Hand-over note, visit to a regional hospital laboratory

The laboratory sends its immunoassays out overnight and wants results the same morning. It needs a floor-standing automated liquid handling workstation that takes blood samples and reagents, runs magnetic-bead immunoassays unattended and measures the light they give off. We expect to sell 200 a year. Works cost should stay under €15,000.

- **Output:** at least 150 tests an hour, with an hour between refills. Loading samples must not spoil tests under way.
- **Aboard:** 60 samples in tubes of 13 x 75 to 13 x 100 mm, and 20 reagent kits kept at 2 to 8 °C.
- **Assay:** doses of 20 to 400 µl, mixing, and 20 minutes at 37 °C. Then three washes, with at least 45 s of magnetic collection before liquid is removed, two starter solutions, and reading. Carry-over below 10 ppm.
- **Given consumables:** kits 22 mm wide, up to 134 long and 66 high, with three wells and a bead vial. The vial has a module 1, 18-tooth gear at its foot, by which it must be stirred. Cuvettes are 10 x 40 mm, in trays of 88 (128 x 158 mm). Buffer and waste use 10-litre carboys, 190 x 260 x 312 mm.
- **Cabinet:** at most 1.4 m wide, 1.8 m high and 0.9 m deep, which is the doorway. Screen and keyboard with their mounting, and removable transport fittings, don't count. Under 300 kg dry. It is rolled in, and lifted over steps.
- **Operators** stand. Screen and keyboard must adjust together by 150 mm in height.
- **Room:** up to 30 °C and 80 % humidity. Supply 230 V, at most 600 W.
- A leaking carboy must wet neither floor nor electrics. Safety to IEC 61010-1.

# The design

## Twenty-four seconds for each test

150 tests an hour leave 24 s each. I set the beat at 20 s, or 180 an hour. Twenty minutes of incubation then hold 60 cuvettes, so the heated block gets 80 wells. Two trays give 176 cuvettes, more than an hour's 150.

A pipetting cycle has three 176 mm strokes down and up at 300 mm/s (3.5 s), three traverses (about 2 s), and dosing and rinsing (about 4 s): some 10 s. Sample, reagent and beads make three cycles.

| Choice | Taken | Alternative, and why it loses |
|---|---|---|
| Pipetting | Two arms on one beam | One arm needs 30 s a test |
| Probe | Rinsed steel | Disposable tips: up to 450 an hour to store, pay for and discard |
| Cuvette transfer | One gripper between small stations | One ring of 80 places at 16 mm is 407 mm across; behind the drawer 335 mm of deck remain |
| Loading | Drawer | Racks under the hood: each opening would stop arms and gripper |
| Reading | Small dark chamber | Darkening the cabinet means sealing every seam and vent |
| Large curved covers | Vacuum-formed | Injection moulding: three tools at an assumed €80,000 each add €240 a set over five years |

## Two probes that share one dosing hole

Samples lie left and reagents right, with one dosing hole behind the reagents. The left probe travels from x -360 to 290, the right from -285 to 365, both over 350 mm in Y. Each probe hangs at its arm's inner flank, so the two can work close together.

A Z motor on the Y carriage would add 445 g to it. I put the motor at the arm's root instead. A square shaft turns a sliding pinion, which drives a hollow round rack. At full stroke the tip could go 0.8 mm past a cuvette's floor, and a sprung probe with 4 mm of give takes that up.

With two heads of about 2.5 kg at mid-span, the beam sags 50 N x 1,032³ / (48 x 70,000 x 470,000) = 0.03 mm. Its twist under the forward arms is still to be measured.

| Axis | Needs (masses estimated, 5 m/s²) | Motor gives, at 60 % of holding torque |
|---|---|---|
| Head X | 2.5 kg: 13 N | 0.6 N m / 9.55 mm = 63 N |
| Head Y | 0.3 kg: 1.5 N | 0.27 / 6.37 mm = 42 N |
| Head Z | 0.1 kg: 1.5 N | 0.18 / 8 mm = 22 N |
| Gripper X, Y | 10 N, 3.5 N | 42 N each |
| Gripper Z | 0.2 kg: 3 N | 71 N, with half lost in the screw |
| Wash lift | four needle springs: 9 N | 71 N |
| Reader disc | light seal: 0.1 N m | 0.27 x 4 = 1.1 N m |
| Store lift | 1.3 kg: 19 N | 36 N |
| Jaw | holds under 10 g | 0.03 N m / 44 mm = 0.7 N to open; a spring closes |
| Bead stirrer | 7 N x 14 mm = 0.10 N m | 0.27 N m |

The bead stirrer has the NEMA 17 motor of gripper X. The shutter's NEMA 11 would give only 0.06 N m, some 40 % too little if the estimated 7 N is all friction. Shutter and mixer run almost unloaded.

## Washing on a clock, reading in the dark

A 30-place disc steps every 20 s. Each later suction has three magnet places, the last of them under its needle, and the first has four. Suction at the end of the stay gives about 55 s of collection. Each fill comes one place after a suction, where no magnet stands, so that the jet can scatter the beads. One lift carries four suction and three filling needles.

The reader is a 116 mm square aluminium chamber with a four-cup disc. Velvet, felt and a sliding ring trap light, and a shutter guards the detector. A PVC nozzle keeps the starter solutions off the aluminium.

## Keeping kits cold in a drawer

The 24 kits stand in an aluminium tub inside rigid foam: 15 mm under it, 20 round it, 10 over it. With foam of 0.023 W/m K, floor (less the cooler's opening), ceiling and walls leak 0.16 + 0.25 + 0.10 = 0.51 W/K, or 14 W at 28 K. Damp air adds an estimated 4 W. I expect at least 21 W from the 60 W thermoelectric cooler. The ceiling is thinnest because only 1.5 mm remain between kit and foam.

A toothed bar enters the tub above its wet floor and turns every bead vial to and fro. Its motor stays outside, on the dry tray.

## What the shop makes

| Pieces | Material | Process, and what it asks |
|---|---|---|
| Frame, 27 tubes 40 x 40 x 3 | S235 | Sawn, jig-drilled, welded; rivet nuts, as walls are thin |
| Panels, work top, drawer | DC01 | Laser and bend; relieved flange ends |
| Column halves, plinth | ABS, 3 mm | Vacuum-formed; 3° draft, cemented bosses |
| Beam, blue front band | 6063-T6 | Extruded; constant section |
| Deck, arm plates | 6061-T6 | Routed, drilled in jigs |
| Station discs, pinion cages | Acetal | Milled |
| Probes; racks | 316; 304 stainless | Cut from tube; racks toothed |
| Reagent tub | 5052-H32 | Bent, ends welded in |
| Sample racks, 1,200 a year | ABS | Injection-moulded; 1.5° draft, 0.8° in the tube wells |
| Gripper fingers | PA12 | Laser-sintered; no tool |
| Air duct | HDPE | Rotationally moulded in one piece |

Guides, motors, belts, syringe pumps, valves, supplies, casters and the screen arm are bought. Six identical axis boards keep one design and one spare.

## Lifting the cabinet and the hood

Four removable pegs take the slings. At 300 kg shared evenly, each bends by 736 N x 90 mm = 66 N m, or 124 MPa at its 17.6 mm neck. If only two diagonal pegs carry, that doubles to 248 MPa, above the minimum yield of annealed 303 steel, and over steps a balanced load can't be relied on. So the pegs are of 42CrMo4, quenched and tempered to a tensile strength of at least 1,000 MPa and a yield of at least 750 MPa, with a zinc-flake coating. Their bosses, welds and tubes still miss this need: with two pegs each weld takes 1,472 N x 114 mm = 168 N m, and the rear bosses' lower edges, where the slings pull hardest, lie over the rail's rounded corner. No cabinet may be released or slung until all three are worked out for two pegs; the model doesn't have this yet.

Two 300 N gas springs hold the open hood: 600 N x 67 mm = 40 N m, against about 29 N m from an estimated 10 kg. It sinks shut over the last 12°.

## Liquids in front, electrics behind

A steel partition divides the lower cabinet. Carboys stand in an 11-litre tray with a leak sensor, and a drip roof covers the electrics behind the partition. Each arm's leads roll in a sleeved loop under the beam. The gripper's run through an energy chain of 28 mm radius, and the drawer has a loop of its own.

The drawer switch stops only the arms and their syringe pumps, so incubation and washing go on. The hood switch also stops the gripper, the cuvette lift and the bead stirrer. The stop button cuts motors and loads on all boards.

## Building and reaching it again

The frame comes first, then the partition with its pumps and electrics. The deck is built up with its stations on the bench and goes in from the front. Drawer, work top, gantry, syringe pumps and gripper chain follow, then liner, hood, sides and roof. Tanks, doors and screen arm come next, and the back closes once the leads are plugged in.

Carboys come out through the doors and cuvette trays through a magnetic cover. Syringe pumps draw out forwards once their hatch is off.

## Check against the brief

| Target | Verdict |
|---|---|
| 150 tests an hour | To be tested: six gripper transfers of about 2.8 s fill 17 of 20 s, and two reagent cycles all 20 |
| One hour between refills | Met for cuvettes (176) and, at 2 s a rinse, for buffer (about 3 of 10 litres); 72 samples last the hour only at 2.1 tests each, and the laboratory has yet to say how many it orders |
| Loading during tests | To be tested: incubation, washing and reading go on, but pipetting and bead stirring pause, and the cold tub comes out with the drawer |
| 60 samples, 20 kits | Met: 72 and 24 |
| 2 to 8 °C | To be tested: 18 W against 21 W |
| 30 °C, 80 % humidity | Not shown: the dew point is then 26 °C, and the thin foam's outside may be colder. This has to be worked out, as has the cabinet's own warmth: each degree adds 0.5 W to the kits' 18 W |
| Bead stirring | To be tested: an estimated 0.10 N m against 0.27 N m |
| 20 to 400 µl | Range met with 500 µl syringes; accuracy, and mixing in the cuvette, to be tested |
| 20 min at 37 °C | Places met; temperature to be tested |
| Three washes, 45 s | Met: about 55 s |
| Starters and reading | To be tested for stray light |
| Carry-over | To be tested; 95 mm of probe is rinsed |
| Cabinet size | Met: 1,262 of 1,400 wide with stop button, 1,607 of 1,800 high, 817 of 900 deep over handle and rear rib |
| Under 300 kg dry | To be weighed: estimated 265, near 300 with its loads |
| Rolling and lifting | Casters met: 250 kg each, so that even two bear 300 kg; lifting missed until the pegs' bosses, welds and tubes are worked out for two pegs, and then it needs a proof lift |
| 150 mm adjustment | Met: 2 x 250 x sin 20° = 171 mm. The keyboard then stands at about 1.07 to 1.24 m, which short operators have to try standing |
| 600 W | To be measured: 535 W of supply output leaves 65 W for losses, which takes 89 % efficiency, and common supplies hardly reach that. The real loads must first be added up, and limited by the software if they come near full output |
| Leaks | Tray volume met while the cabinet stands level: 11 litres for a carboy's 10; spray to be tested |
| IEC 61010-1 | To be tested; interlocks, fuses and five earth studs are provided |
| €15,000 | Not costed; formed covers, folded sheet and like boards serve it, but parts and labour must be priced before release |

Compromises remain in use: the keyboard tray folds up, and the screen pans its full way, only with the screen raised.

design.py (build123d, millimetres) builds the pieces and their assembly, and ends with product, the parts list, where each made piece names the folder of its shop programs. Part 1 of 8:

FILE: design.py
"""AutoLumis 3000: a floor-standing immunoassay analyser with two pipetting arms."""

import functools
import math
from collections import defaultdict
from contextlib import contextmanager
from typing import NamedTuple

from build123d import *


class Fixing(NamedTuple):
    """A set of like screws. Their heads look to `side` and bear at `face`; they pass `grip` before their thread."""
    size: float
    length: float
    side: str
    face: float
    grip: float
    spots: list
    head: str = "Cap"
    into: str = ""  # what gives the thread where the wall is too thin to tap


def grid(firsts, seconds):
    return [(a, b) for a in firsts for b in seconds]


def row(middle, pitch, count):
    return [middle + pitch * (k - (count - 1) / 2) for k in range(count)]


def about(middle, width):
    return middle - width / 2, middle + width / 2


def polar(radius, *angles):
    return [(radius * math.cos(math.radians(a)), radius * math.sin(math.radians(a))) for a in angles]


def square(pitch, first=0, second=0):
    return grid(about(first, pitch), about(second, pitch))


class Stepper(NamedTuple):
    frame: float
    length: float
    pilot: float
    holes: float
    screw: float
    shaft: float
    reach: float


class Guide(NamedTuple):
    """A profile rail with its ball carriage."""
    rail: tuple
    pitch: float
    seat: float
    screw: tuple
    carriage: tuple
    holes: tuple
    thread: float


class Belt(NamedTuple):
    pitch: float
    width: float
    back: float
    tooth: float
    flange: float
    hub: float
    axle: float
    stand: float


class BeltAxis(NamedTuple):
    """Its datum lies on the plate at the motor's shaft, with x toward the idler."""
    place: Location
    plate: float
    motor: str
    belt: Belt
    span: float
    switch: Location
    spacer: float = 0


# Threads (ISO 261), clearance holes (ISO 273), counterbores, and heads as diameter, height and key
PITCH = {2.5: 0.45, 3: 0.5, 4: 0.7, 5: 0.8, 6: 1, 8: 1.25, 10: 1.5, 12: 1.75}
CLEARANCE = {2.5: 2.9, 3: 3.4, 4: 4.5, 5: 5.5, 6: 6.6}
COUNTERBORE = {2.5: 5.2, 3: 6.2, 4: 7.8, 5: 9.5, 6: 11}
HEADS = {"Cap": {2.5: (4.5, 2.5, 2), 3: (5.5, 3, 2.5), 4: (7, 4, 3), 5: (8.5, 5, 4), 6: (10, 6, 5)},
         "Button": {3: (5.7, 1.65, 2), 4: (7.6, 2.2, 2.5), 5: (9.5, 2.75, 3), 6: (10.5, 3.3, 4)}}
SCREW_STANDARDS = {"Cap": "ISO4762 M", "Button": "ISO7380 M"}
NUTS = {3: (5.5, 2.4), 4: (7, 3.2), 5: (8, 4.7), 6: (10, 5.2)}
RIVET, CLINCH, STUD = "Rivet nut", "Clinch nut", "Weld stud"
SET_NUTS = {RIVET: {4: (6.1, 8, 9.5), 5: (7.1, 9, 11), 6: (9.1, 11.5, 13)}, CLINCH: {3: (4.2, 6.3, 1.5), 4: (5.4, 7.9, 2), 5: (6.4, 8.7, 2)}}  # hole, largest diameter, height
WIDE_CLEARANCE = {RIVET: 1.3, STUD: 2.2}  # takes up the scatter of welding
LOCK_NUTS, STUD_FLANGE = {3: 4, 5: 6.2}, 0.8
WASHERS = {3: (3.2, 7, 0.5), 4: (4.3, 9, 0.8), 5: (5.3, 10, 1)}
BEARINGS = {"684": (4, 5.6, 9, 4), "6800": (10, 12.9, 19, 5), "6001": (12, 17.1, 28, 8)}  # bore, inner ring, outside, width
LEAD_IN, PRESS, BEARING_FIT = 0.3, 0.02, 0.01  # chamfer; interference of a dowel, and of a bearing's ring

# Materials and finishes
STEEL, SHEET_STEEL, STAINLESS, FREE_STAINLESS = "mild steel S235", "steel DC01", "stainless steel 304", "stainless steel 303"
ALUMINIUM, SHEET_ALUMINIUM, ACETAL = "aluminium 6061-T6", "aluminium 5052-H32", "acetal (POM)"
WHITE, BLUE, GREY, BLACK = "#e2e4e3 paint", "#0a1fa8 paint", "#b4b8bc paint", "#17181c anodised"
SHEET, SMALL_GROMMET = 1.2, 10

# Body. Its datum is on the floor, under the middle of the front face.
HALF, BASE_Z, TOP_Z, CORNER = 620, 80, 1605, 115
FRONT, BACK = 30, 736  # depth of the front covers; rear face of the frame
BROW_Z, BROW_R = 1410, 300  # the front sweeps back from here up
CHIN_Z, CHIN_R = 165, 160  # and from here down
SILL_Z, EAVE_Z, WAIST_Z = 200, 1475, 1007  # seams
GAP = 3
SKIN_X = HALF - SHEET

# Column, pod, band and plinth
BAND_X, BAND_PROUD, BAND_R, BAND_BENDS = (-459, -434), 3, 4, (31.5, 40)  # degrees at the chin and at the brow
BAND_NOTCH_Y, BAND_NOTCH_Z = 25, 160  # its foot is cut away behind and below this, to clear the frame
COLUMN_X = BAND_X[0] - 0.5
COLUMN_DEPTH, COLUMN_CHAMFER = 80, 12
SHELL, SHELL_EDGE, SHELL_DRAFT = 3, 6, 3  # vacuum-formed, with draft
NOTCH_DEPTH, NOTCH_WALL_Z, NOTCH_TOP_Z = 180, 1125, 1235
NOTCH_SLOPE = (NOTCH_TOP_Z - NOTCH_WALL_Z) / NOTCH_DEPTH
POD_SHEET, POD_RIM, POD_SILL_Z, POD_SEAMS = 2, 16, 985, (FRONT + 0.5, COLUMN_DEPTH + 0.5)
POD_SLOT, POD_SLOT_AT = (86, 31), (-528, 1074)
POD_PAD_D, POD_PAD_AT = 50, (POD_SLOT_AT[0], 108)
BOSS_D = 20

# Frame
TUBE, TUBE_WALL, TUBE_R = 40, 3, 4.5
SIDE_ROOM = 25
LEG_X = SKIN_X - SIDE_ROOM - TUBE / 2
BAY_X = LEG_X - TUBE / 2
FRONT_Y, POST_Y, ARCH_Y, REAR_Y, HINGE_RAIL_Y = FRONT + SHEET + TUBE / 2, 220, 485, BACK - TUBE / 2, 140
MIDDLE_Y = (FRONT_Y + REAR_Y) / 2
PAD, PAD_SIZE = 8, 78
FLOOR_Z = BASE_Z + PAD + 2 * TUBE
DECK, DECK_Z = 10, 830
UNDER_DECK = DECK_Z - DECK
CEILING_Z = TOP_Z - SHEET - TUBE
MULLION_X, BEARER_X, CASTER_X, BACK_RAIL_Z = -402, 380, 500, 1145
CASTER_Y = about(MIDDLE_Y, 616)
CASTERS = grid((-CASTER_X, CASTER_X), CASTER_Y)
CASTER_PLATE, CASTER_HOLES, CASTER_WHEEL, CASTER_TRAIL = 73, 58, 50, 36
CASTER_SWIVEL = (90, 90, 180, 90)
PEG_Y, PEG_Z, PEG_LENGTH, PEG_D = (56, 675), 797, 108, 25
PEG_THREAD, PEG_STUD, PEG_RELIEF, PEG_BOSS_D, TOMMY_HOLE = (20, 1.5), 24, (17.6, 3), 35, 8
SIDES = (-LEG_X, LEG_X)
BETWEEN_LEGS = (FRONT_Y + TUBE / 2, REAR_Y - TUBE / 2)
TUBES = {  # axis, from and to, centre lines
    "Caster rail": ("y", (FRONT + SHEET, BACK), grid((-CASTER_X, CASTER_X), [FLOOR_Z - 1.5 * TUBE])),
    "Base rail": ("x", (-BAY_X, BAY_X), grid((FRONT_Y, REAR_Y), [FLOOR_Z - TUBE / 2])),
    "Front leg": ("z", (FLOOR_Z - TUBE, UNDER_DECK), grid(SIDES, [FRONT_Y])),
    "Rear leg": ("z", (FLOOR_Z - TUBE, CEILING_Z - TUBE), grid(SIDES, [REAR_Y])),
    "Sill rail": ("y", BETWEEN_LEGS, grid(SIDES, [SILL_Z - SHEET - TUBE / 2])),
    "Mullion": ("z", (FLOOR_Z, UNDER_DECK - TUBE), [(MULLION_X, FRONT_Y)]),
    "Deck rail": ("x", (-BAY_X, BAY_X), grid((FRONT_Y, REAR_Y), [UNDER_DECK - TUBE / 2])),
    "Back rail": ("x", (-BAY_X, BAY_X), [(REAR_Y + SHEET, BACK_RAIL_Z)]),
    "Side rail": ("y", BETWEEN_LEGS, grid(SIDES, [UNDER_DECK - TUBE / 2])),
    "Frame post": ("z", (UNDER_DECK, EAVE_Z - SHEET), grid(SIDES, [POST_Y])),
    "Eave rail": ("y", (POST_Y + TUBE / 2, BETWEEN_LEGS[1]), grid(SIDES, [EAVE_Z - SHEET - TUBE / 2])),
    "Arch stub": ("z", (EAVE_Z - SHEET, CEILING_Z - TUBE), grid(SIDES, [ARCH_Y])),
    "Top rail": ("x", (-585, 585), grid((ARCH_Y, REAR_Y), [CEILING_Z - TUBE / 2])),
    "Roof bearer": ("y", (HINGE_RAIL_Y + TUBE / 2, BACK), grid((-BEARER_X, BEARER_X), [CEILING_Z + TUBE / 2])),
    "Hinge rail": ("x", (-500, 500), [(HINGE_RAIL_Y, CEILING_Z + TUBE / 2)]),
}

# Doors and the recess over them
STILE, STILE_R = 15, 1
OPENING_X = (BAND_X[1] + GAP, HALF - STILE - GAP)
OPENING_MIDDLE = sum(OPENING_X) / 2
DOOR_WIDTH, DOOR_DEPTH = (OPENING_X[1] - OPENING_X[0] - GAP) / 2, 16
DOOR_HEIGHT, DOOR_CUT, DOOR_SHOULDER, DOOR_RAMP = 622, 42, 96, 44
DOOR_HINGE_Z = (90, 510)
DOOR_PIVOT = DOOR_DEPTH / 2
DOOR_OPEN, DOOR_BAR = 90, ((20, 440), (SHEET, SHEET + 20), (536, 546))
STAY, STAY_BOSS, STAY_PINS = (20, 3), 30, [(130, 13.5), (230, FRONT_Y)]  # on the door and on the frame
RECESS_Z = (765, 831)

# Hood
HOOD_SHEET, PANE, HOOD_DEPTH, HOOD_Z = 2, 5, 115, 1009
HOOD_CHEEK_X = (OPENING_X[0], OPENING_X[0] + 12)
HOOD_BORDER, HOOD_SILL = 13, 18
HOOD_HINGE, HOOD_HINGE_X, HOOD_OPEN = (HINGE_RAIL_Y - TUBE / 2 - 4, TOP_Z - 4), about(0, 780), 75
HINGE_SEAM, HOOD_BOW, HOOD_BOW_Y = about(HOOD_HINGE[0], 9), 25, (86, 90)
HOOD_STILE_X, HOOD_STILE_Y, HOOD_STILE_WALL, HOOD_STILE_R = (HALF - HOOD_SHEET - 25, HALF - HOOD_SHEET), (14, 39), 2.5, 4
STRUT_TOP, STRUT_FOOT, STRUT_EYE = (106, 1535), (sum(HOOD_STILE_Y) / 2, 1210), 10
STRUT_LUG_X, STRUT_LUG_Z, STRUT_PLATE_Z = (HOOD_STILE_X[0] - 10, HOOD_STILE_X[0]), (1498, 1554), (1160, 1318)
STRUT_X = (HOOD_CHEEK_X[1] + STRUT_EYE / 2, STRUT_LUG_X[0] - STRUT_EYE / 2)
STRUT_LENGTH = math.dist(STRUT_TOP, STRUT_FOOT)
STRUT_BRACKET = 3
HOOD_FOOT, HOOD_PAD, HOOD_PAD_Z = 40, (12, 6, 20), 1032
HOOD_STOPS = [Pos(sum(HOOD_CHEEK_X) / 2, HOOD_FOOT, 0), Pos(sum(HOOD_STILE_X) / 2, HOOD_STILE_Y[1], 0)]
LINER_Y, LINER_SLOT, HAND_SLOT = (HINGE_RAIL_Y - TUBE / 2, 462), (184, 1270), (102, 18)
LINER_X, LINER_KNEE_Z, LEDGE_Z = 540, 1524, 1288  # its upper wall overhangs a niche
NICHE_X, NICHE_Y = (BAY_X + 0.7, 592), (POST_Y + TUBE / 2, ARCH_Y - TUBE / 2)
FASCIA_X, FASCIA_Z, GUSSET_X, GUSSET_Z = 395, 1550, 420, 1483  # the seam and lower edge of the fascia, and the ends of the corner plate's sloping edge
GUARD, HOOD_SWITCH_AT, DRAWER_SWITCH_AT = (25, 88, 13), (592, 1282), (-25, 330)

# Console. The arm's datum is on the floor under the first swivel, the post's under the second, and the screen's under the third.
CONSOLE_X, CONSOLE_ARM, CONSOLE_Z, CONSOLE_BARREL = 672, 342, 1243, (42, 58)
CONSOLE_PLATE_Z, CONSOLE_PLATE, CONSOLE_PADS = (1040, 1250), 72, (1062, 1160, 1232)
ARM_TURN, SCREEN_TURN, SCREEN_LEAN = 7, -5, 5
LINK_X, LINK_Z, LINK_PIN, LUG = (24, 274), (1280, 1322), 8, 32  # the pins of the parallelogram, and the width of the lugs that carry them
UPPER_SHELL = [(0, 1291, 1339), (45, 1300, 1342), (150, 1304, 1346), (300, 1303, 1340)]  # along the arm: its seam and its crown
SHELL_WIDTHS, SHELL_NOSES, LOWER_SHELL_TOP = (48, 56), (16, 18), 1308  # of the lower and the upper shell
SWIVEL_Z = (LINK_Z[0] - 4, LINK_Z[1] + 4)
CABLE_COVER_X, CABLE_COVER = (76, 230), (40, 17, 2)  # width, depth and wall
POST_FRONT, POST_BACK, POST_WIDTH, POST_Z, POST_SLOT = -62, -38, 104, (1098, 1385), (46, 18, 1205)
SCREEN_MAST, SCREEN_RISE, SCREEN_SLIDER = (50, 1592), 110, (30, 50)  # width and top; travel; width and height
TILT_Y, PAN_Y = POST_FRONT - 14, POST_FRONT - 30
CONSOLE_SWING, CONSOLE_LIFT, CONSOLE_PAN = (-67, 68), (-20, 20), (-12, 90)  # the post meets the arm there; a longer head gives 90 each way
PAN_STOP, TRAY_FOLD = 53, (0, 90)  # the pan ends where the screen's back meets the slider
SCREEN_TILT, SCREEN_PAN = (-5 - SCREEN_LEAN, 20 - SCREEN_LEAN), (-PAN_STOP - SCREEN_TURN, PAN_STOP - SCREEN_TURN)
SCREEN, SCREEN_GLASS, SCREEN_Z, SCREEN_BODY_Y = (490, 288), (435, 239), 1449, (-53, -31, -14)  # its face, the back of its rim, and its back
SCREEN_PLUGS, SCREEN_PLUG, SCREEN_PLUG_Y = [(32, 0), (78, 35)], (16, 36), -42  # place and lean; diameter and length
TRAY_X, TRAY_Y, TRAY_Z, TRAY_DECK_Z = about(0, 500), (POST_FRONT - 224, POST_FRONT - 24), 1152, 1126
TRAY_HINGE, TRAY_FOOT = (POST_FRONT - 42, TRAY_DECK_Z), 60
CONSOLE_GROMMET, STOP_BUTTON_AT = (165, 1040), (165, 915)  # the button, under the keyboard

# Back
BACK_SEAM_Z, REACH_IN_X, REACH_IN_Z = 800, -490, 757
FANS, INLET_AT, NETWORK_AT = [(-380, 640), (380, 640)], (450, 260), (-450, 260)
BACK_VENTS = grid(row(0, 110, 6), row(260, 14, 6))
UPPER_VENTS = grid(row(0, 110, 6), row(1440, 14, 4) + row(1360, 14, 4))  # they let in the reagent cooler's air, over 90 from all that moves
BACK_RIB, BACK_RIB_FOOT, BACK_RIB_Z = (2 * BAY_X + 2 * TUBE, 40, 14), 14, 940  # length, width and depth

# Screws of the body, but for the two in the pod
CASTER_SCREWS = Fixing(6, 12, "-z", BASE_Z - 4, 4, [at for x, y in CASTERS for at in square(CASTER_HOLES, x, y)], "Button")
FLOOR_SCREWS = Fixing(4, 12, "+z", FLOOR_Z + 2, 2, grid((-330, 40, 450), (FRONT_Y + 4, REAR_Y + 4)), "Button", RIVET)
SILL_SCREWS = Fixing(4, 12, "+z", SILL_Z + SHEET, 2 * SHEET, grid(SIDES, row(MIDDLE_Y, 480, 2)), "Button", RIVET)
EAVE_SCREWS = Fixing(4, 12, "+z", EAVE_Z, SHEET, grid(SIDES, (290, 620)), "Button", RIVET)
FRONT_SCREWS = Fixing(4, 12, "-y", FRONT, SHEET, grid((MULLION_X, LEG_X), (230, 500)), "Button", RIVET)
RECESS_SCREWS = Fixing(4, 12, "-y", FRONT - SHEET, 2 * SHEET, grid((MULLION_X, LEG_X), [UNDER_DECK - TUBE / 2]), "Button", RIVET)
LOWER_BACK_SCREWS = Fixing(4, 12, "+y", BACK + 2 * SHEET, 2 * SHEET, grid(SIDES, (240, 500, 760)), "Button", RIVET)
UPPER_BACK_SCREWS = LOWER_BACK_SCREWS._replace(spots=grid(SIDES, (850, 1130, 1410)))
BACK_RAIL_SCREWS = LOWER_BACK_SCREWS._replace(grip=SHEET, spots=grid(row(0, 290, 3), [BACK_RAIL_Z]))
ROOF_SCREWS = Fixing(4, 12, "+z", TOP_Z, SHEET, grid((-BEARER_X, BEARER_X), (420, 690)), "Button", RIVET)
COLUMN_SCREWS = Fixing(5, 12, "+y", FRONT + SHEET, SHEET, grid([-510], (250, 590, 900)))
BAND_SCREWS = COLUMN_SCREWS._replace(into=RIVET, spots=grid([sum(BAND_X) / 2], (250, 590, 900)))
POD_SCREWS = FRONT_SCREWS._replace(length=8, into=CLINCH, spots=grid((-585, -490), [POD_SILL_Z - 15]))
STILE_SCREWS = Fixing(4, 10, "+y", FRONT + SHEET, SHEET, grid([HALF - 10], (260, 600, 940)))
BROW_SCREWS = Fixing(5, 12, "+y", COLUMN_DEPTH + SHEET, SHEET, [(-575, 1270), (-515, 1330), (-575, 1390)])
PLINTH_SCREWS = Fixing(5, 12, "+y", FRONT + 2, 2, grid(row(OPENING_MIDDLE, 270, 4), [179]))
CHEEK_SCREWS = Fixing(5, 16, "-x", BAND_X[0] - POD_SHEET, POD_SHEET, grid([13], (1028, 1171)), "Button", RIVET)
LINER_SCREWS = Fixing(4, 12, "-z", CEILING_Z - SHEET, SHEET, grid((-BEARER_X, BEARER_X), (200, 260)), "Button", RIVET)
LINER_SIDE_SCREWS = Fixing(4, 12, "-x", BAY_X - SHEET, SHEET, grid([POST_Y], (1180, 1240)), "Button", RIVET)
NICHE_SCREWS = Fixing(4, 12, "+y", NICHE_Y[0] + SHEET, SHEET, grid([LEG_X], (1060, 1210)), "Button", RIVET)
# Screws that pass through a frame tube get threadlocker and only 1.2 N m, which its walls bear
HINGE_FRAME_SCREWS = Fixing(4, 45, "+y", LINER_Y[0] + TUBE, TUBE, grid(row(sum(HOOD_HINGE_X) / 2, 224, 4), [CEILING_Z + TUBE / 2]), into=CLINCH)
HINGE_STUDS = Fixing(4, 10, "+z", TOP_Z - HOOD_SHEET, 2, grid(row(sum(HOOD_HINGE_X) / 2, 148, 6), [HOOD_HINGE[0] - 17]), into=STUD)
READER_STUDS = Fixing(4, 10, "-y", NOTCH_DEPTH + POD_SHEET, 3, grid(about(POD_SLOT_AT[0], 46), POD_SLOT_AT[1:]), into=STUD)
HOOD_TOP_SCREWS = Fixing(4, 10, "+z", TOP_Z, HOOD_SHEET, grid([sum(HOOD_CHEEK_X) / 2], (84, 102)), "Button")
HOOD_FOOT_SCREWS = Fixing(4, 10, "-z", HOOD_Z, HOOD_SHEET, [(sum(HOOD_CHEEK_X) / 2, 18)], "Button")
STRUT_BRACKET_SCREWS = Fixing(5, 45, "+y", LINER_Y[0] + TUBE, TUBE, grid((-72, -42), [CEILING_Z + 16]), into=CLINCH)
CORNER_SCREWS = STRUT_BRACKET_SCREWS._replace(spots=grid((420, 485), [CEILING_Z + 16]))
GUARD_SCREWS = Fixing(4, 14, "+z", GUARD[2] - 4, GUARD[2] - 4, grid([0], about(0, 78)))
CONSOLE_SCREWS = Fixing(6, 20, "+x", HALF + 8, 8 + SHEET, grid(about(POST_Y, 54), CONSOLE_PADS))
DOOR_HINGE_SCREWS = Fixing(5, 50, "+y", FRONT + SHEET + TUBE, SHEET + TUBE, grid([34], (-12, 12)))
CATCHES = grid(about(OPENING_MIDDLE, 90), [UNDER_DECK - TUBE])
CATCH_SCREWS = Fixing(4, 12, "-z", -3, 3, grid((-12, 12), [FRONT_Y]), "Button", RIVET)
VESA_SCREWS = Fixing(4, 10, "+y", SCREEN_BODY_Y[2] + 4, 4, square(100, 0, SCREEN_Z))  # VESA 100

# Motors, guides and belts
MOTORS = {  # NEMA 23, 17 and 11 faces
    "X motor": Stepper(56.4, 56, 38.1, 47.14, 4, 6.35, 21),
    "Y motor": Stepper(42.3, 40, 22, 31, 3, 5, 15.5),
    "Z motor": Stepper(42.3, 34, 22, 31, 3, 5, 20),
    "Deck motor": Stepper(42.3, 40, 22, 31, 3, 5, 26),
    "Lift motor": Stepper(42.3, 34, 22, 31, 3, 8, 128),
    "Mixer motor": Stepper(42.3, 25, 22, 31, 3, 5, 26),
    "Shutter motor": Stepper(28, 45, 22, 23, 2.5, 5, 10),
}
RAIL_15 = Guide((15, 12.5), 60, 7.2, (4, 16), (57, 34, 24), (26, 26), 6)  # EGH15CA on EGR15U
RAIL_9 = Guide((9, 6.5), 20, 3, (3, 8), (40, 20, 10), (16, 15), 3.5)  # MGN9H
BELT_2, BELT_3 = Belt(2, 6, 0.7, 0.75, 16, 9, 3, 10), Belt(3, 9, 1.2, 1.2, 24, 13, 5, 16)  # 2GT and HTD 3M
PULLEY_TEETH, DISC_PULLEY_TEETH = 20, 80
SHAFT_FLAT, TENSION = 0.5, 4
IDLER_WASHERS = {3: (3.2, 9, 1), 5: (5.3, 15, 2)}  # DIN 7349; they bridge the tensioning slots, and press the aluminium with under 50 MPa
CLAMP_LENGTH, FLAG_REACH, FLAG = 20, 15, 1.4
SWITCH_SCREWS = Fixing(3, 8, "+z", 3, 3, [(7, 0), (15, 0)], "Button")

# Pipetting gantry
BEAM_X, BEAM_Y, BEAM_Z, BEAM_WEB, BEAM_LIP = (-548, 500), (455, 595), (1272, 1308), 6, 5
WEB_Z = BEAM_Z[1] - BEAM_WEB
LIP_SCREWS = Fixing(2.5, 6, "-z", BEAM_Z[0], 0, grid(row(58, 135, 7), [BEAM_Y[0] + BEAM_LIP / 2]))
X_RAIL_Y, X_RAIL_X, X_RAIL_LENGTH = 480, -8, 980
UPRIGHT, UPRIGHT_X, UPRIGHT_Y = 12, (-540, 492), (468, 586)
HEAD_X_TRAVEL, HEAD_Y_TRAVEL, HEAD_Z_TRAVEL = 650, 350, 176
HEAD_X_FROM, HEAD_Y_FROM, RACK_HOME_Z = {"left": -360, "right": -285}, 80, 1477  # at home the left rack stands clear of the gas spring
HEAD_X, HEAD_Y, HEAD_TEETH_DOWN = {"left": -276, "right": 43}, 330, {"left": 14, "right": 7}
HANDS = {"left": -1, "right": 1}
SADDLE_U, SADDLE_Z = 63, (1266, WEB_Z - RAIL_15.carriage[2])
X_MOTORS, X_BELT_SPAN = {"left": (-480, 522), "right": (453, 562)}, 735
X_AXES = {side: BeltAxis(Plane((x, y, WEB_Z), (-HANDS[side], 0, 0), (0, 0, -1)).location, BEAM_WEB, "X motor", BELT_3, X_BELT_SPAN,
                         Pos(abs(HEAD_X_FROM[side] + HANDS[side] * SADDLE_U - FLAG_REACH - x), 0, 0) * Rot(0, 0, 90 - 90 * HANDS[side]))
          for side, (x, y) in X_MOTORS.items()}
SCALE_TAPE, SCALE_Z = (10, 1.4), 1272

# An arm's datum is on the floor under its probe's line; x points away from the other arm.
ARM_U, ARM_Z, ARM_PLATE_U = (-9, 85), (1221, 1279), (37, 43)
NOSE_Y, Z_PLATE_Y = (50, 56), (512, 518)
Y_RAIL_Y, Y_RAIL_Z, Y_RAIL_LENGTH = 255.5, 1267, 395
SHAFT_Z, SHAFT_SQUARE, SHAFT_END, COUPLING_Y = 1243, 5, BEARINGS["684"][0] + BEARING_FIT / 2, (487, 509)
Y_MOTOR_Y, Y_CLAMP_Y, Y_SCALE_Z = 490, 32, 1226.5
Y_AXIS = BeltAxis(Plane((ARM_PLATE_U[0], Y_MOTOR_Y, SHAFT_Z), (0, -1, 0), (-1, 0, 0)).location, 6, "Y motor", BELT_2, 425,
                  Pos(Y_MOTOR_Y - HEAD_Y_FROM - Y_CLAMP_Y + FLAG_REACH, 0, 0))
ARM_COVER_Y, TUBE_HOLE_U = (57, 449), 72
SLIDER_U = (24, ARM_PLATE_U[0] - RAIL_9.carriage[2])
CAGE_Y, CAGE_Z = (-13, 13), (1226, 1279)
MODULE, PINION_TEETH, PINION_WIDTH, PINION_LENGTH, PINION_SQUARE, BACKLASH = 0.8, 20, 7, 20, SHAFT_SQUARE + 0.08, 0.06
RACK_D, RACK_WAY, RACK_BORE, RACK_LENGTH, PROBE_REACH = 8, 8.1, 3, 263, 413  # at its lowest the tip is 0.8 past a cuvette's floor
RACK_PITCH, RACK_LINE = math.pi * MODULE, RACK_D / 2 - MODULE
RACK_GAPS = [SHAFT_Z - RACK_HOME_Z + k * RACK_PITCH for k in range(-3, 75)]
SHAFT_U = RACK_LINE + MODULE * PINION_TEETH / 2
HOLDER_D, HOLDER_LENGTH, HOLDER_SOCKET = 16, 28, 10
HOLDER_Z = HOLDER_SOCKET - HOLDER_LENGTH - RACK_LENGTH
NEEDLE_D, NEEDLE_BORE = 1.6, 1
NEEDLE_WAY, NEEDLE_GIVE = NEEDLE_D + 0.05, 4  # probes and suction needles slide back so far against a spring
NEEDLE_COLLAR, NEEDLE_SPRING = (4, 2), (0.35, 3.8, 7, 11, 8)  # diameter, height; wire, outside, coils, free and fitted length, 1.4 N
PROBE_TIP, PROBE_TIP_OUT, PROBE_LENGTH = (0.9, 0.5, 10), 6, 148  # outside, bore, length; the syringe's 250 microlitres a second leave it as a jet of 1.3 m/s
PROBE_SEAT, PROBE_LUG, PROBE_KNURL = 6, 0.5, (10, 5)
PROBE_BUSH = (3, 6, 3.5)  # shank, head, and length of the head
SLEEVE, ARCH_RISE = 12, 72  # an arm's harness holds eight leads and the probe's tube; the tube's arch over the rack
TROUGH_Z, CLIP_R, CLIP_WIDTH = 1200, SLEEVE / 2 + 1, 12
LOOP_Y, LOOP_Z, LOOP_CLAMP_U, LOOP_ANCHOR_X = (505, 574), (1229, TROUGH_Z + CLIP_R), 100, 145  # of the free strand, and of the one that lies in the trough
LOOP_CRESTS, LOOP_X = {"left": (-430, 1230), "right": (335, 1250)}, {"left": -505, "right": 404}

# Bulkhead behind the work space
BULKHEAD_Y = ARCH_Y - TUBE / 2
ARM_WINDOW_Z, ALCOVE_X, ALCOVE_Z = (1213, BEAM_Z[1] + 1), (-420, 385), 1157
APRON_SLOT = (524, 1085)
PUMP_WINDOW, HATCH_LAP = (114, 1195), (20, 10)  # width and top; the hatch's lap at the sides and on top

# Screws of the gantry
UPRIGHT_SCREWS = Fixing(6, 25, "-z", UNDER_DECK, DECK, grid([0], row(sum(UPRIGHT_Y) / 2, 47, 3)))
UPRIGHT_DOWEL, UPRIGHT_DOWELS = 5, grid([0], about(sum(UPRIGHT_Y) / 2, 47))
BEAM_SCREWS = Fixing(6, 20, "+z", BEAM_Z[1], BEAM_WEB, grid([0], (500, 526)))
TROUGH_SCREWS = Fixing(4, 6, "+y", BEAM_Y[1] + SHEET, SHEET, grid(row(-24, 440, 3), [1290]), "Button")
BULKHEAD_SCREWS = Fixing(4, 12, "-y", BULKHEAD_Y - SHEET, SHEET, grid(row(0, 480, 3), [CEILING_Z - TUBE / 2]), "Button", RIVET)
APRON_SCREWS = Fixing(4, 10, "-y", BULKHEAD_Y - SHEET, SHEET, grid([0], (1040, 1185)), "Button")
SADDLE_SCREWS = Fixing(4, 14, "-x", ARM_PLATE_U[0], 6, grid((480, 532, 570), [1272]))
NOSE_SCREWS = Fixing(3, 12, "-y", NOSE_Y[0], 6, grid([sum(ARM_PLATE_U) / 2], (1229, 1257)), "Button")
Z_PLATE_SCREWS = Fixing(3, 12, "+x", ARM_PLATE_U[1], 6, grid([sum(Z_PLATE_Y) / 2], about(SHAFT_Z, 16)))
ARM_COVER_SCREWS = Fixing(3, 6, "+z", ARM_Z[1] + SHEET, SHEET, grid([sum(ARM_PLATE_U) / 2], about(sum(ARM_COVER_Y) / 2, 320)), "Button")
READ_HEAD_SCREWS = Fixing(2.5, 8, "+z", 4.5, 4.5, [(-6, 0), (6, 0)])
LOOP_BRACKET_SCREWS = Fixing(4, 10, "+x", 2 * SADDLE_U - ARM_PLATE_U[1] + 2, 2, SADDLE_SCREWS.spots[1:], "Button")
CLIP_SCREW = Fixing(4, 8, "-y", CLIP_R - 2, 2, [(0, 17)], "Button", CLINCH)
PRESSURE_SCREWS = Fixing(3, 6, "+z", 3, 3, grid((-15, 15), [0]), "Button", CLINCH)

# Process stations on the deck
STATION_Z, STATION_POST = 915, 45
STATION_BASE = DECK_Z + STATION_POST
CUVETTE_D, CUVETTE_SEAT, CUVETTE_BELOW, CUVETTE_ABOVE = 10, 10.4, 27, 13
CUVETTE_FLOOR, INCUBATOR_PITCH, STORE_PITCH = 0.8, (22, 16), (16, 14)
DISCS = {"dosing": ((215, 460), 180), "wash": ((360, 585), 270), "reader": ((-365, 590), 270)}  # centre, and the side of its motor
SMALL_CUP_R, WASH_CUP_R, WASH_PLACES, DISC = 35, 90, 30, 10
DISC_BELT_SPAN, DECK_BELT_Z = 77.6, 11.5
SPINDLE_D, SPINDLE_Z, SPINDLE_DOWEL, PIN = 16, (-41, 78), (0, 5), 3
HOUSING_D, HOUSING_Z, VANE_R, VANE_DOWEL, SMALL_PIN = 36, (-38, 4), 32, (4, 0), 2
WASH_STEP, WASH_LIFT_R, WASH_LIFT_TRAVEL = 360 // WASH_PLACES, 93, 60
WASH_STAGES = row(0, 4 * WASH_STEP, 4)  # the disc steps every 20 s; here a cuvette is sucked dry at the end of its stay
WASH_FILLS = [stage + WASH_STEP for stage in WASH_STAGES[:-1]]  # here it is filled, with no magnet, so that the jet scatters the beads
WASH_MAGNETS = [WASH_STAGES[0] - 3 * WASH_STEP] + [stage - k * WASH_STEP for stage in WASH_STAGES for k in (2, 1, 0)]  # they collect for 75 s at first, then 55 s each time
SUCTION_R, FILL_R = WASH_CUP_R + 1.2, WASH_CUP_R - 2.4  # away from the beads, and over them
MAGNET, MAGNET_R, MAGNET_POST, MAGNET_ARC = (5, 12, 14), 79, 60, (61, 83)
NEEDLE_PLATE, NEEDLE_KEEPER, GAUGE_PIN = 12, 2, 5
SUCTION_NEEDLE, FILL_NEEDLE, NEEDLE_BEVEL = (-76, 4), (-41, -7), 10  # from tip to top, under the lift's block
CHAMBER, CHAMBER_Z, CHAMBER_LID, READER_D, READER_WELL = 116, (STATION_BASE, 882, 930), 6, 100, 24
WINDOW_Z, WINDOW_D, READER_WINDOW = 896, 12, 8
CHAMBER_BORE, LID_FELT, WALL_VELVET = READER_D + 2, 1, 0.8
NOZZLE, NOZZLE_HEIGHT, STARTER_TIP_Z = (10, 14, 20), 16, CHAMBER_Z[2] + 1  # diameters of recess, spigot and head
READER_TOP, LIGHT_RING, LIGHT_RING_SEAT = CHAMBER_Z[2] - LID_FELT - 0.3, (READER_WELL + 1, 30.5, 3), 4
SHUTTER_COVER = 2
MOUNT_X, MOUNT_Y, MOUNT_Z = (-CHAMBER / 2 - SHUTTER_COVER - 12, -CHAMBER / 2 - SHUTTER_COVER), (-112, 44), (STATION_BASE, 926)
SHUTTER_CRANK, SHUTTER_MOTOR_Y, SHUTTER_SHEET, SHUTTER_WIDTH = 10, -84, 1.5, 22
MIXER_AT, MIXER_D, MIXER_THROW, MIXER_LEAD_IN, MIXER_BACK, MIXER_FLAG_Z = (-280, 610), 20, 1.5, 1, -30, 865
INCUBATOR_AT, INCUBATOR, INCUBATOR_PLACES = (-136, 612), (226, 136), (10, 8)
STORE_AT, STORE, STORE_PLACES, NEST_SHEET, NEST_PLAY = (121, 600), (128, 158), (8, 11), 1.5, 0.3
STORE_TRAYS, STORE_RESTS = about(0, STORE[0] + NEST_PLAY), grid(about(STORE_AT[0], 154), [646])
STORE_LIFT_Y, STORE_STROKE, STORE_TABLE = -52, 150, (60, 22)
CHUTE_AT, CHUTE_D, CHUTE_WALL, CHUTE_Z = (-280, 515), 32, 2, (615, 900)
PORT_D = 32
DECK_PORTS = {"left": (-470, 650), "incubator": (-136, 612), "washer": (520, 650), "liquids": (430, 470), "drawer": (-125, 410),
              "left liquids": (-505, 548), "left rinse": (-250, 408), "right rinse": (0, 408), "cooler": (472, 150)}

# Lift, on the gripper and at the washer. Its datum is on the screw, level with the block in its lowest place
LIFT_TRAVEL, LIFT_LEAD = 80, 8
LIFT_PLATE_U, LIFT_HALF, LIFT_Z, LIFT_MOUNT_Z = (22, 28), 21.5, (-23, 112), 20
LIFT_RAIL_Z, LIFT_RAIL_LENGTH = 44, 130
LIFT_BLOCK = ((-13, 12), (-13, 15.4), (-14, 14))
TOOL_BRACKET = 2

# Gripper
GRIPPER_X, GRIPPER_Y, GRIPPER_AT = (-333, 275), (492, 695), (105, 592)  # 3 past the outermost seats at the front and the sides, and the side step
JAW_U, JAW_V, JAW_TIP, JAW_PIVOT_U, JAW_WIDTH, JAW_SHAFT, JAW_OPEN = -29, -7.5, -44, -32, 8, 4, 5
JAW_BACK, JAW_PLAY, JAW_SQUEEZE, JAW_LEAD_IN, SIDE_STEP = 7, 0.2, 0.3, (1, 3), 2  # the open jaws come down so far toward the fixed finger's side
GRIPPER_LOW_Z, INSERT = 963, (3, 4, 4)
GRIPPER_ARM_U = (LIFT_PLATE_U[1] + RAIL_9.carriage[2], LIFT_PLATE_U[1] + RAIL_9.carriage[2] + 6)
GRIPPER_RAIL_Y, GRIPPER_RAIL_LENGTH, GRIPPER_ARM_RAIL_LENGTH = 712, 680, 250
FOOT_U, FOOT_Z = GRIPPER_ARM_U[1] + 20, (DECK_Z + RAIL_15.carriage[2], DECK_Z + RAIL_15.carriage[2] + 12)
GRIPPER_X_MOTOR, GRIPPER_BELT_Z, GRIPPER_CLAMP_V = (-300, 672), 959, -16
GRIPPER_X_AXIS = BeltAxis(Pos(*GRIPPER_X_MOTOR, DECK_Z), DECK, "Deck motor", BELT_2, 690,
                          Pos(GRIPPER_X[0] - JAW_U + FOOT_U - FLAG_REACH - GRIPPER_X_MOTOR[0], 0, 0) * Rot(0, 0, 180), 6)
GRIPPER_Y_AXIS = BeltAxis(Plane((GRIPPER_ARM_U[0], GRIPPER_RAIL_Y, GRIPPER_BELT_Z), (0, -1, 0), (-1, 0, 0)).location, 6, "Y motor", BELT_2, 275,
                          Pos(GRIPPER_RAIL_Y - GRIPPER_Y[0] + JAW_V - GRIPPER_CLAMP_V + FLAG_REACH, 0, 0))
CHAIN, CHAIN_R, CHAIN_END = (27, 15), 28, (34, 16)  # the energy chain's width and height; its bend, 9 times its leads' diameter; an end link's tongue and cheeks
CHAIN_FLOOR_Z = BACK_RAIL_Z + TUBE / 2 + SHEET
CHAIN_ANCHOR_X, CHAIN_BEND_X, CHAIN_TROUGH_X = 182, 420, (136, 548)
MAST_SPACER = 8  # the lift's leads pass between lift and mast
MAST_U, MAST_Y, MAST_Z, MAST_SHEET = (GRIPPER_ARM_U[1] + MAST_SPACER, 76, 112), (658, 688), (935, CHAIN_FLOOR_Z + 2 * CHAIN_R), 2

# Screws of the stations
DECK_SCREWS = Fixing(6, 25, "+z", DECK_Z, DECK, grid((-470, 440), (FRONT_Y, REAR_Y)), into=RIVET)
HOUSING_SCREWS = Fixing(4, 12, "+z", HOUSING_Z[1], HOUSING_Z[1], polar(23, 30, 150, 270), "Button")
VANE_SCREW = Fixing(4, 10, "-z", SPINDLE_Z[0] - SHEET, SHEET, [(0, 0)])
DISC_SCREW = Fixing(4, 16, "+z", STATION_Z, STATION_Z - DECK_Z - SPINDLE_Z[1], [(0, 0)], "Button")
HOLDER_ARC = (WASH_MAGNETS[0] - WASH_STEP, WASH_MAGNETS[-1] + WASH_STEP / 2)
HOLDER_SCREWS = Fixing(4, 12, "+z", DECK_Z + MAGNET_POST + 4, 4, polar(70, *HOLDER_ARC, sum(HOLDER_ARC) / 2), "Button")
STAND_SCREWS = Fixing(4, 12, "+z", DECK_Z + 4, 4, [(12, -12), (12, 12)])
PIN_COLLAR, PIN_SEAT = 2.5, 2  # by how much a diamond pin's collar is wider than the pin, and how deep it lies
PIN_COUNTERBORES = [size + PIN_COLLAR + 1 for size in (PIN, UPRIGHT_DOWEL)]
STAND_DOWELS = grid([19], about(0, 32))
CHAMBER_SCREWS = Fixing(4, 70, "+z", CHAMBER_Z[2] + CHAMBER_LID, CHAMBER_Z[2] + CHAMBER_LID - STATION_BASE, square(98))
MOUNT_SCREWS = Fixing(3, 20, "-x", MOUNT_X[0], 12 + SHUTTER_COVER, [(-27, 921), (27, 921), (27, 880)])
SHUTTER_COVER_SCREWS = Fixing(3, 8, "+x", -CHAMBER / 2, SHUTTER_COVER, [(-107, 882), (-107, 921), (-68, 921)], "Button")
KEY_HOLE_SCREW = Fixing(4, 6, "+z", MOUNT_Z[1], 0, [(MOUNT_X[0] + 7.2, SHUTTER_MOTOR_Y)], "Button")  # shuts the way to the crank's set screw
DETECTOR_SCREWS = Fixing(3, 8, "-x", MOUNT_X[0] - 3, 3, grid((-16, 16), [WINDOW_Z]))
MIXER_SCREWS = Fixing(4, 10, "+z", DECK_Z + 2, 2, grid((-6, 6), [-44]), "Button")
INCUBATOR_SCREWS = Fixing(4, 40, "+z", STATION_BASE + 32, 32, grid((-107, 107), (-32, 32)))
STORE_SCREWS = Fixing(4, 8, "+z", STATION_BASE + NEST_SHEET, NEST_SHEET, grid((-12, 12), about(STORE_LIFT_Y, 12)), "Button")
STORE_LIFT_SCREWS = Fixing(4, 20, "+z", DECK_Z, DECK, grid((-40, 40), about(STORE_LIFT_Y, 20)))
LIFT_HEAD_SCREWS = Fixing(3, 12, "+z", LIFT_Z[1] + 6, 6, grid([sum(LIFT_PLATE_U) / 2], (-10, 10)))
LEAD_NUT_SCREWS = Fixing(3, 10, "+z", LIFT_BLOCK[2][1] + 3.5, 3.5, [(-8, 0), (8, 0)])
LIFT_FLAG_SCREWS = Fixing(3, 6, "+y", LIFT_BLOCK[1][1] + SHEET, SHEET, [(-4, 0), (4, 0)], "Button")
SOLENOID_SCREWS = Fixing(3, 6, "+y", 14 + TOOL_BRACKET, TOOL_BRACKET, grid([JAW_PIVOT_U], (-7, 7)), "Button")
NEEDLE_PLATE_SCREWS = Fixing(3, 12, "+z", -16, TOOL_BRACKET + NEEDLE_KEEPER, grid([-27], (-7, 7)))
FOOT_SCREWS = Fixing(4, 14, "-x", GRIPPER_ARM_U[0], 6, grid((686, GRIPPER_RAIL_Y), [sum(FOOT_Z) / 2]))
MAST_SCREWS = Fixing(4, 16, "+x", MAST_U[0] + MAST_SHEET, MAST_SHEET + MAST_SPACER, grid([671], (948, 970)), "Button")
CHAIN_END_SCREWS = Fixing(4, 8, "+z", 2, 2, grid((-24, -12), [0]), "Button", CLINCH)
CHAIN_TROUGH_SCREW = Fixing(4, 12, "+z", CHAIN_FLOOR_Z, SHEET, [(CHAIN_TROUGH_X[1] - 10, REAR_Y)], "Button", RIVET)

# Drawer
DRAWER_Z, DRAWER_DEPTH, DRAWER_TRAVEL = (833, 1005), 20, 400
HANDLE_X, HANDLE_AT, HANDLE_D, HANDLE_POST = about(OPENING_MIDDLE, 730), (-48, 967), 30, 8
DRAWER_MIDDLE, DRAWER_SPAN, DRAWER_SHEET = 65, 880, 2
SLIDE, SLIDE_Y, SLIDE_Z = (400, 45, 12.7), 234, 880
DRAWER_FLOOR_Z, DRAWER_BACK, LOAD_Y = 910, 400, 225
TRAY_LIP, TRAY_RIB, TRAY_RIB_X = 55, (16, 388, 20), 120  # with its tall rear lip and two ribs, the loaded tray sags under 0.2
LANES, LANE_FLOOR_Z, LANE_PLATE = row(-200, 44, 6), 888, 25  # the racks stand sunk, so that a 100 mm tube passes 4.5 under the work top's bar
SAMPLE_RACK, SAMPLE_PLACES, SAMPLE_TUBE, RACK_WALL, WELL_WALL = (30, 296, 45), row(0, 24, 12), (13, 100), 2, 1.6  # tubes 13 x 75 to 13 x 100
REAGENT_X, REAGENT_TUB = 215, (360, 300, 66)
REAGENT_PAD, JACKET_WALL, REAGENT_CEILING = 15, 20, 10  # under, round and over the tub
CEILING_HOLE, CEILING_LAP, CEILING_GAP = 4, 10, 0.5  # the way for the probe; lap and gap where the jacket slides in under the ceiling

PAD_TOP_Z, COLD_BOX = DRAWER_FLOOR_Z + REAGENT_PAD, [about(0, size + 2 * JACKET_WALL) for size in REAGENT_TUB[:2]]
REAGENT_KIT, KIT_LANES, KIT_ROWS = (22, 134, 66), row(0, 26, 12), about(0, 150)
COLD_BLOCK, PROBE_HOLE, KIT_WELLS = 70, 7, row(13, 26, 4)
RACK_KEY, KIT_KEY = 9, 7  # racks, kits and their pockets have one pointed end, and go in one way only
KIT_FOOT, KIT_TAB = (-REAGENT_KIT[1] / 2, KIT_WELLS[-1] + 5), (3, 28, 30)  # from and to; the tab leaves 23 for a finger on each side
TUB_SHEET, KIT_GRID, KIT_GUIDE, RACK_BED = 2, 5, (8, 12, 1.2), (230, 26, 3)
TUB_FLOOR_Z = PAD_TOP_Z + TUB_SHEET
VIAL_D, VIAL_MODULE, VIAL_TEETH, VIAL_PIN = 18, 1, 18, (4, 3)  # a kit's last well is its bead vial, with a gear at its foot
VIAL_R = VIAL_MODULE * VIAL_TEETH / 2
BEAD_RACK, BEAD_RACK_Z, BEAD_RACK_LINE = 5, TUB_FLOOR_Z + KIT_GRID + RACK_BED[2], KIT_ROWS[1] - KIT_WELLS[-1] - VIAL_R
BEAD_RACK_WIDTH, BEAD_RACK_PITCH = 2 * (BEAD_RACK_LINE + VIAL_MODULE), math.pi * VIAL_MODULE
BEAD_RACK_GAPS = [k * BEAD_RACK_PITCH for k in range(-51, 53)]
SHAKER_X, SHAKER_THROW, SHAKER_CRANK, TUB_DRAIN_X = 228, 14, 16, 148  # twice a second each vial spins half a turn and back, at up to 190 rpm
LOCK_AT, LOCK_BOLT, LOCK_STROKE, LOCK_RAMP = (6, 110), (10, 14), 8, 30
LOCK_ROD, LOCK_ROD_Z, LOCK_THREAD, LOCK_KNOB = 6, 793, (4, 8), (18, 40)
DUCT_D, DUCT_WALL, DUCT_Z, DUCT_BEND, DUCT_TOP = 90, 3, 670, 70, 847  # the cooler's fan blows down it, and out at the right side
DUCT_COLLAR, DUCT_PILE = (124, 18), (7, 8)  # diameter and height; width and height of the pile, by which the cooler clears the collar
DUCT_SEAL, DUCT_SEAL_SQUEEZE, DUCT_PLAY = 3, 1, 0.8
DUCT_PEG, DUCT_PEG_Z, DUCT_PEG_TURNS = (4, 20), DECK_Z + 9, [Rot(0, 0, angle) for angle in (0, 120, 240)]  # set screws in the collar, whose tips stand in the duct's wall

# Work top, and what stands on it
WORK_TOP_Z, WORK_TOP, SCREEN_Y = 1006, 1.5, 468
REAGENT_CEILING_Z = WORK_TOP_Z - WORK_TOP - REAGENT_CEILING
JACKET = REAGENT_CEILING_Z - CEILING_GAP - PAD_TOP_Z
JACKET_Z = PAD_TOP_Z + JACKET / 2
SYRINGE_X, SYRINGE_Z, SYRINGE_STROKE = about(-83, 62), 1084, 30
VALVE_PORTS, VALVE_TOP, PORT_THREAD, TUBE_NUT = grid(about(0, 16), [-15]), 64, (6.35, 0.907), (8, 12)  # 1/4-28 UNF, upright; a nut's thread and head
SERVICE_X, SERVICE_Y, SERVICE_TOP, SERVICE_SLOT = (-19, 330), 456, 1144, (193, 1100)
SIDE_COVERS = {"Pump cover": ((-224, -147), ALCOVE_Z - 1), "End cover": ((SERVICE_X[1] + GAP, ALCOVE_X[1] - 1), 1122)}  # from and to, and top
STARTER_X, STARTER_Y, STARTER_TOP = (388, 549), (130, 280), 1154
STARTER_BOTTLES, BOTTLE_HEIGHT, STARTER_PORT = grid(about(sum(STARTER_X) / 2, 72), [195]), 108, (533, 262)
RINSE_WELLS, RINSE_D, RINSE_BORE, RINSE_DEPTH = [DECK_PORTS[f"{side} rinse"] for side in HANDS], 24, 20, 30
RIM, RIM_MARGIN = 4, 14  # rinse wells and probe holes stand so far above the work top
RINSE_STEM, RINSE_STEM_AT, SPOUT, SPOUT_X = (4, 5, 100), (-6, 0, -114), (6, 8, 25), 5.5  # bore, outside, length; place in the well
WORK_TOP_BAR = (about(DRAWER_MIDDLE, DRAWER_SPAN - 46), (28, 63), (WORK_TOP_Z - WORK_TOP - 8, WORK_TOP_Z - WORK_TOP))
COVER_MAGNETS = grid(about(sum(SERVICE_X) / 2, 240), (WORK_TOP_Z + 8, SERVICE_TOP - 7))

# Screws of the drawer and work top
CHEEK_FOOT_SCREWS = Fixing(4, 10, "+z", DECK_Z + DRAWER_SHEET, DRAWER_SHEET, grid([16], row(0, 170, 3)), "Button")
CHEEK_TOP_SCREWS = Fixing(4, 6, "+z", WORK_TOP_Z, WORK_TOP, grid([-12], about(0, 300)), "Button", CLINCH)
SLIDE_CASE_SCREWS = Fixing(4, 6, "+x", DRAWER_SHEET, DRAWER_SHEET, grid(about(0, 320), [SLIDE_Z]), "Button")
SLIDE_RUNNER_SCREWS = Fixing(4, 6, "-x", -SLIDE[2] - DRAWER_SHEET, DRAWER_SHEET, grid(about(0, 260), [SLIDE_Z]), "Button")
HANDLE_POST_SCREWS = Fixing(4, 12, "+y", SHEET + DRAWER_SHEET, SHEET + DRAWER_SHEET, grid([-HANDLE_POST / 2], about(0, 18)))
HANDLE_BAR_SCREW = Fixing(4, 12, "+x", -4, HANDLE_POST - 4, [(HANDLE_AT[0], 0)])
LANE_SCREWS = Fixing(4, 30, "-z", DRAWER_FLOOR_Z - DRAWER_SHEET - LANE_PLATE, LANE_PLATE, grid((LANES[0] - 27, LANES[-1] + 27), about(LOAD_Y, 240)), into=CLINCH)
COOLER_SCREWS = Fixing(4, 10, "-z", DRAWER_FLOOR_Z - DRAWER_SHEET - 6, 6, grid((-60, 60), (-35, 35)), into=CLINCH)
TUB_GRIP, GUIDE_GRIP = TUB_SHEET + KIT_GRID, BEAD_RACK + 0.3 + KIT_GUIDE[2]
TUB_SCREWS = Fixing(4, 16, "+z", PAD_TOP_Z + TUB_GRIP, TUB_GRIP, grid((-24, 24), [0]), "Button")  # with thread sealant
GUIDE_SCREWS = Fixing(4, 14, "+z", BEAD_RACK_Z + GUIDE_GRIP, GUIDE_GRIP + RACK_BED[2], grid((-100, 100), [0]))
CRANK_SCREW = Fixing(4, 16, "+z", GUIDE_SCREWS.face - DRAWER_FLOOR_Z + DRAWER_SHEET, GUIDE_GRIP, [(0, SHAKER_THROW)], "Button")
COLLAR_SCREWS = Fixing(4, 25, "+z", DECK_Z + DUCT_COLLAR[1], DUCT_COLLAR[1], polar(54, 60, 180, 300), "Button")
LOCK_SCREWS = Fixing(4, 12, "+z", DECK_Z + 3, 3, grid([0], about(0, 46)))
HOOD_STOP_SCREWS = Fixing(3, 8, "+z", WORK_TOP_Z + 3, 3, grid([0], (22, 34)), "Button", CLINCH)
SYRINGE_SCREWS = Fixing(3, 6, "-y", -3, 3, [(20, -54), (-20, 24)], into=CLINCH)
HATCH_SCREWS = Fixing(3, 6, "-y", BULKHEAD_Y - 2 * SHEET, SHEET, grid(about(sum(SYRINGE_X) / 2, PUMP_WINDOW[0] + HATCH_LAP[0]), [1180]), "Button", CLINCH)
STARTER_SCREWS = Fixing(3, 6, "+z", WORK_TOP_Z + SHEET, SHEET, grid(about(sum(STARTER_X) / 2, 110), [STARTER_Y[0] + 11]), "Button", CLINCH)
STARTER_LID_SCREWS = STARTER_SCREWS._replace(head="Thumb", spots=grid(about(sum(STARTER_X) / 2, 110), [STARTER_Y[1] + 13]))

# Cabinet: liquids in front of the partition, electrics behind it
PARTITION_Y, PARTITION_Z, PARTITION_PASS_Z = (578, 580), (172, 813), 715
DRIP_SHEET, DRIP_ROOF_Y, DRIP_ROOF_RISE, DRIP_STRIP_Z = 1, 688, 7, 290
PARTITION_X = BAY_X - WASHERS[5][2]  # washers shim it to the welded frame
DRIP_TRAY, DRIP_TRAY_AT, DRIP_TRAY_Z = (924, 450, 50), (85, 351), FLOOR_SCREWS.face + 0.1  # on the floor's powder coat; it holds 11 litres round tanks and bin
LEAK_SENSOR_AT = (490, 500)
TANK, TANKS = (190, 260, 270), {"buffer": (90, 300, 0), "waste": (340, 300, 180)}  # place, and turn: the waste's mouth is by the doors
TANK_NECK, TANK_NECK_Y, TANK_THREAD, TANK_CAP = 34, 70, (60, 6), (68, 18, 4)  # S60 x 6; a cap's diameter, skirt and top
FLOAT_AT, COUPLING_AT = (-19, 0), (0, -40, 34)
BIN, BIN_AT = (220, 270, 380), (-235, 420)
BUFFER_PUMP_AT = (-30, 540)
SUCTION_PUMP_AT, SUCTION_CHANNELS = (389, 660), row(42, 12, len(WASH_STAGES))
TUBE_BARB, HOSE_BARB, DRAIN_BARB, WASTE_BARB = 1.8, 4.8, 8, 11  # for tube of 1.5 bore, and hoses of 4, 7 and 10
STARTER_PUMPS, FILL_PUMPS = [(460, 660), (520, 660)], grid(row(255, 55, len(WASH_FILLS)), [660])
MANIFOLD, MANIFOLD_AT, GALLERY = (108, 40, 25), (-70, 670), (-6, 7)
VALVES, VALVE_THREAD, VALVE_WAY, RINSE_ORIFICE, RELIEF_VALVE = row(0, 22, 4), (10, 1), 2.5, 0.5, 34
COLLECTOR, COLLECTOR_AT, SEWER = (160, 30, 40), (260, 575), (-3, 10)
APPLIANCES = {  # length, width and height; place on the partition
    "Motor supply": ((215, 115, 30), (330, 440)),
    "Cooling supply": ((159, 97, 30), (50, 440)),
    "Logic supply": ((99, 82, 30), (50, 310)),
    "Computer": ((200, 180, 55), (-330, 350)),
    "Safety relay": ((90, 90, 80), (440, 590)),
    "Fuse block": ((110, 40, 45), (-115, 330)),
    "Motor fuse block": ((110, 40, 45), (300, 523)),
    "Terminal block": ((110, 40, 28), (300, 310)),
}
EARTH_WASHER, EARTH_LUG = 0.5, 0.8

# Axis board, and its keyed JST sockets
BOARD, BOARD_HOLES, BOARD_POST = (160, 90, 1.6), grid((-75, 75), (-40, 40)), 10
BOARD_PLUGS = {"motor 1": (-58, 38), "motor 2": (-34, 38), "motor 3": (-10, 38), **{f"load {k + 1}": (x, 38) for k, x in enumerate(row(39, 12, 5))},
               "sensor 1": (-58, -38), "sensor 2": (-39, -38), "sensor 3": (-20, -38), "analog": (-2, -38), "bus in": (16, -38), "bus out": (34, -38), "power": (58, -37),
               "scale 1": (-75, -16), "scale 2": (-75, 0), "scale 3": (-75, 16), "logic": (75, -20), "bus tap": (75, -6), "probe": (75, 8)}
BEAM_BOARDS = [Pos(x, 541, BEAM_Z[1]) for x in (-150, 100)]
BAY_BOARDS = [(x, 595) for x in (-455, -260, -30, 200)]
TROUGH_PORTS, TUBE_PORT, PRESSURE_SENSORS = [(-105, 1211), (105, 1211)], (sum(SYRINGE_X) / 2, 1178), grid((-30, 30), [1213])

# Screws of the cabinet
PARTITION_SCREWS = [Fixing(5, 16, side, hand * (PARTITION_X - 2), 3, grid([598], (186, UNDER_DECK - TUBE / 2)), "Button", RIVET) for side, hand in (("+x", -1), ("-x", 1))]
BOARD_POST_STUDS = Fixing(3, 5, "+z", 0, 0, BOARD_HOLES, into=CLINCH)
DRIP_ROOF_SCREWS = Fixing(4, 8, "-y", PARTITION_Y[0] - DRIP_SHEET, DRIP_SHEET, grid((-490, -170, 257, 490), [PARTITION_PASS_Z - 10]), "Button", CLINCH)
DRIP_STRIP_SCREWS = DRIP_ROOF_SCREWS._replace(spots=grid((-190, 170, 490), [DRIP_STRIP_Z]))
NETWORK_SCREWS = Fixing(3, 6, "+y", BACK + 2 * SHEET, SHEET, [(NETWORK_AT[0] + 9.5 * k, NETWORK_AT[1] + 12 * k) for k in (-1, 1)], "Button")  # D-size flange
PUMP_SCREWS = Fixing(4, 8, "+z", 4, 4, grid((-34, 34), [0]), "Button", CLINCH)
STARTER_PUMP_SCREWS = Fixing(4, 8, "+z", 4, 4, grid((-20, 20), [0]), "Button", CLINCH)
MANIFOLD_SCREWS = Fixing(4, 30, "+z", MANIFOLD[2], MANIFOLD[2], grid(about(0, MANIFOLD[0] - 16), [9]), into=CLINCH)
COLLECTOR_SCREWS = Fixing(4, 45, "+z", COLLECTOR[2], COLLECTOR[2], grid(about(0, COLLECTOR[0] - 16), [9]), into=CLINCH)
FAN_SCREWS = Fixing(4, 8, "+y", BACK + 2 * SHEET, SHEET, square(105), "Button")  # 120 mm fan
INLET_SCREWS = Fixing(3, 10, "+y", BACK + 2 * SHEET + 3, 3 + SHEET, grid(about(INLET_AT[0], 40), INLET_AT[1:]), "Button")  # IEC 60320 C14
EARTH_STUDS = {sheet: Fixing(4, 10, side, face, STUD_FLANGE + EARTH_WASHER + EARTH_LUG, [at], into=STUD) for sheet, side, face, at in (
    ("Rear leg-2", "+x", BAY_X, (REAR_Y, 300)), ("Partition-1", "-y", PARTITION_Y[1], (420, 200)), ("Lower back panel-1", "+y", BACK + SHEET, (385, 220)),
    ("Left side panel-1", "-x", -SKIN_X, (630, 260)), ("Right side panel-1", "+x", SKIN_X, (630, 260)))}

LEADS = {"mains": (5, "black rubber"), "earth": (3, "#7ab520 plastic"), "bus": (3, "#5a2a8a plastic"), "chain": (CHAIN[1], "black plastic"),
         "trunk": (7.5, "black rubber"), "power": (5.5, "black rubber"),  # two cores of 2.5 square mm for 25 A, and of 1 square mm for 10 A
         "motor": (3, "black rubber"), "load": (3, "black rubber"), "sensor": (3, "black rubber"), "console": (5, "black rubber"), "probe": (3, "black rubber"),
         "sleeve": (SLEEVE, "black rubber"), "ferrite": (14, "black plastic"),
         "tube": (2.5, "white plastic"), "dark tube": (2.5, "black plastic"), "hose": (6, "white plastic"),
         "drain": (10, "white plastic"), "waste": (14, "white plastic")}  # bores: probe and tubes 1.5, hose 4, drain 7, waste 10
LOOM_Z, PANEL_LOOM_Y, TRUNK_LOOM_Y, BEAM_LOOM_Z, BEHIND_BEAM_Y, SIDE_LOOM = 745, 682, 716, 1372, 622, (606, 965)
SLEEVE_LANES = [(0, 0), *polar(4, *range(0, 360, 45))]
PORT_LANES = [(0, 0), *polar(8.5, *range(0, 360, 36)), *polar(4, 0, 120, 240)]


# Features. Points across an axis are (y, z) for x, (x, z) for y and (x, y) for z.
CUT = Mode.SUBTRACT


def way(side):
    return Vector(*[(-1 if side[0] == "-" else 1) * (axis == side[-1]) for axis in "xyz"])


def opposite(side):
    return ("+" if side[0] == "-" else "-") + side[-1]
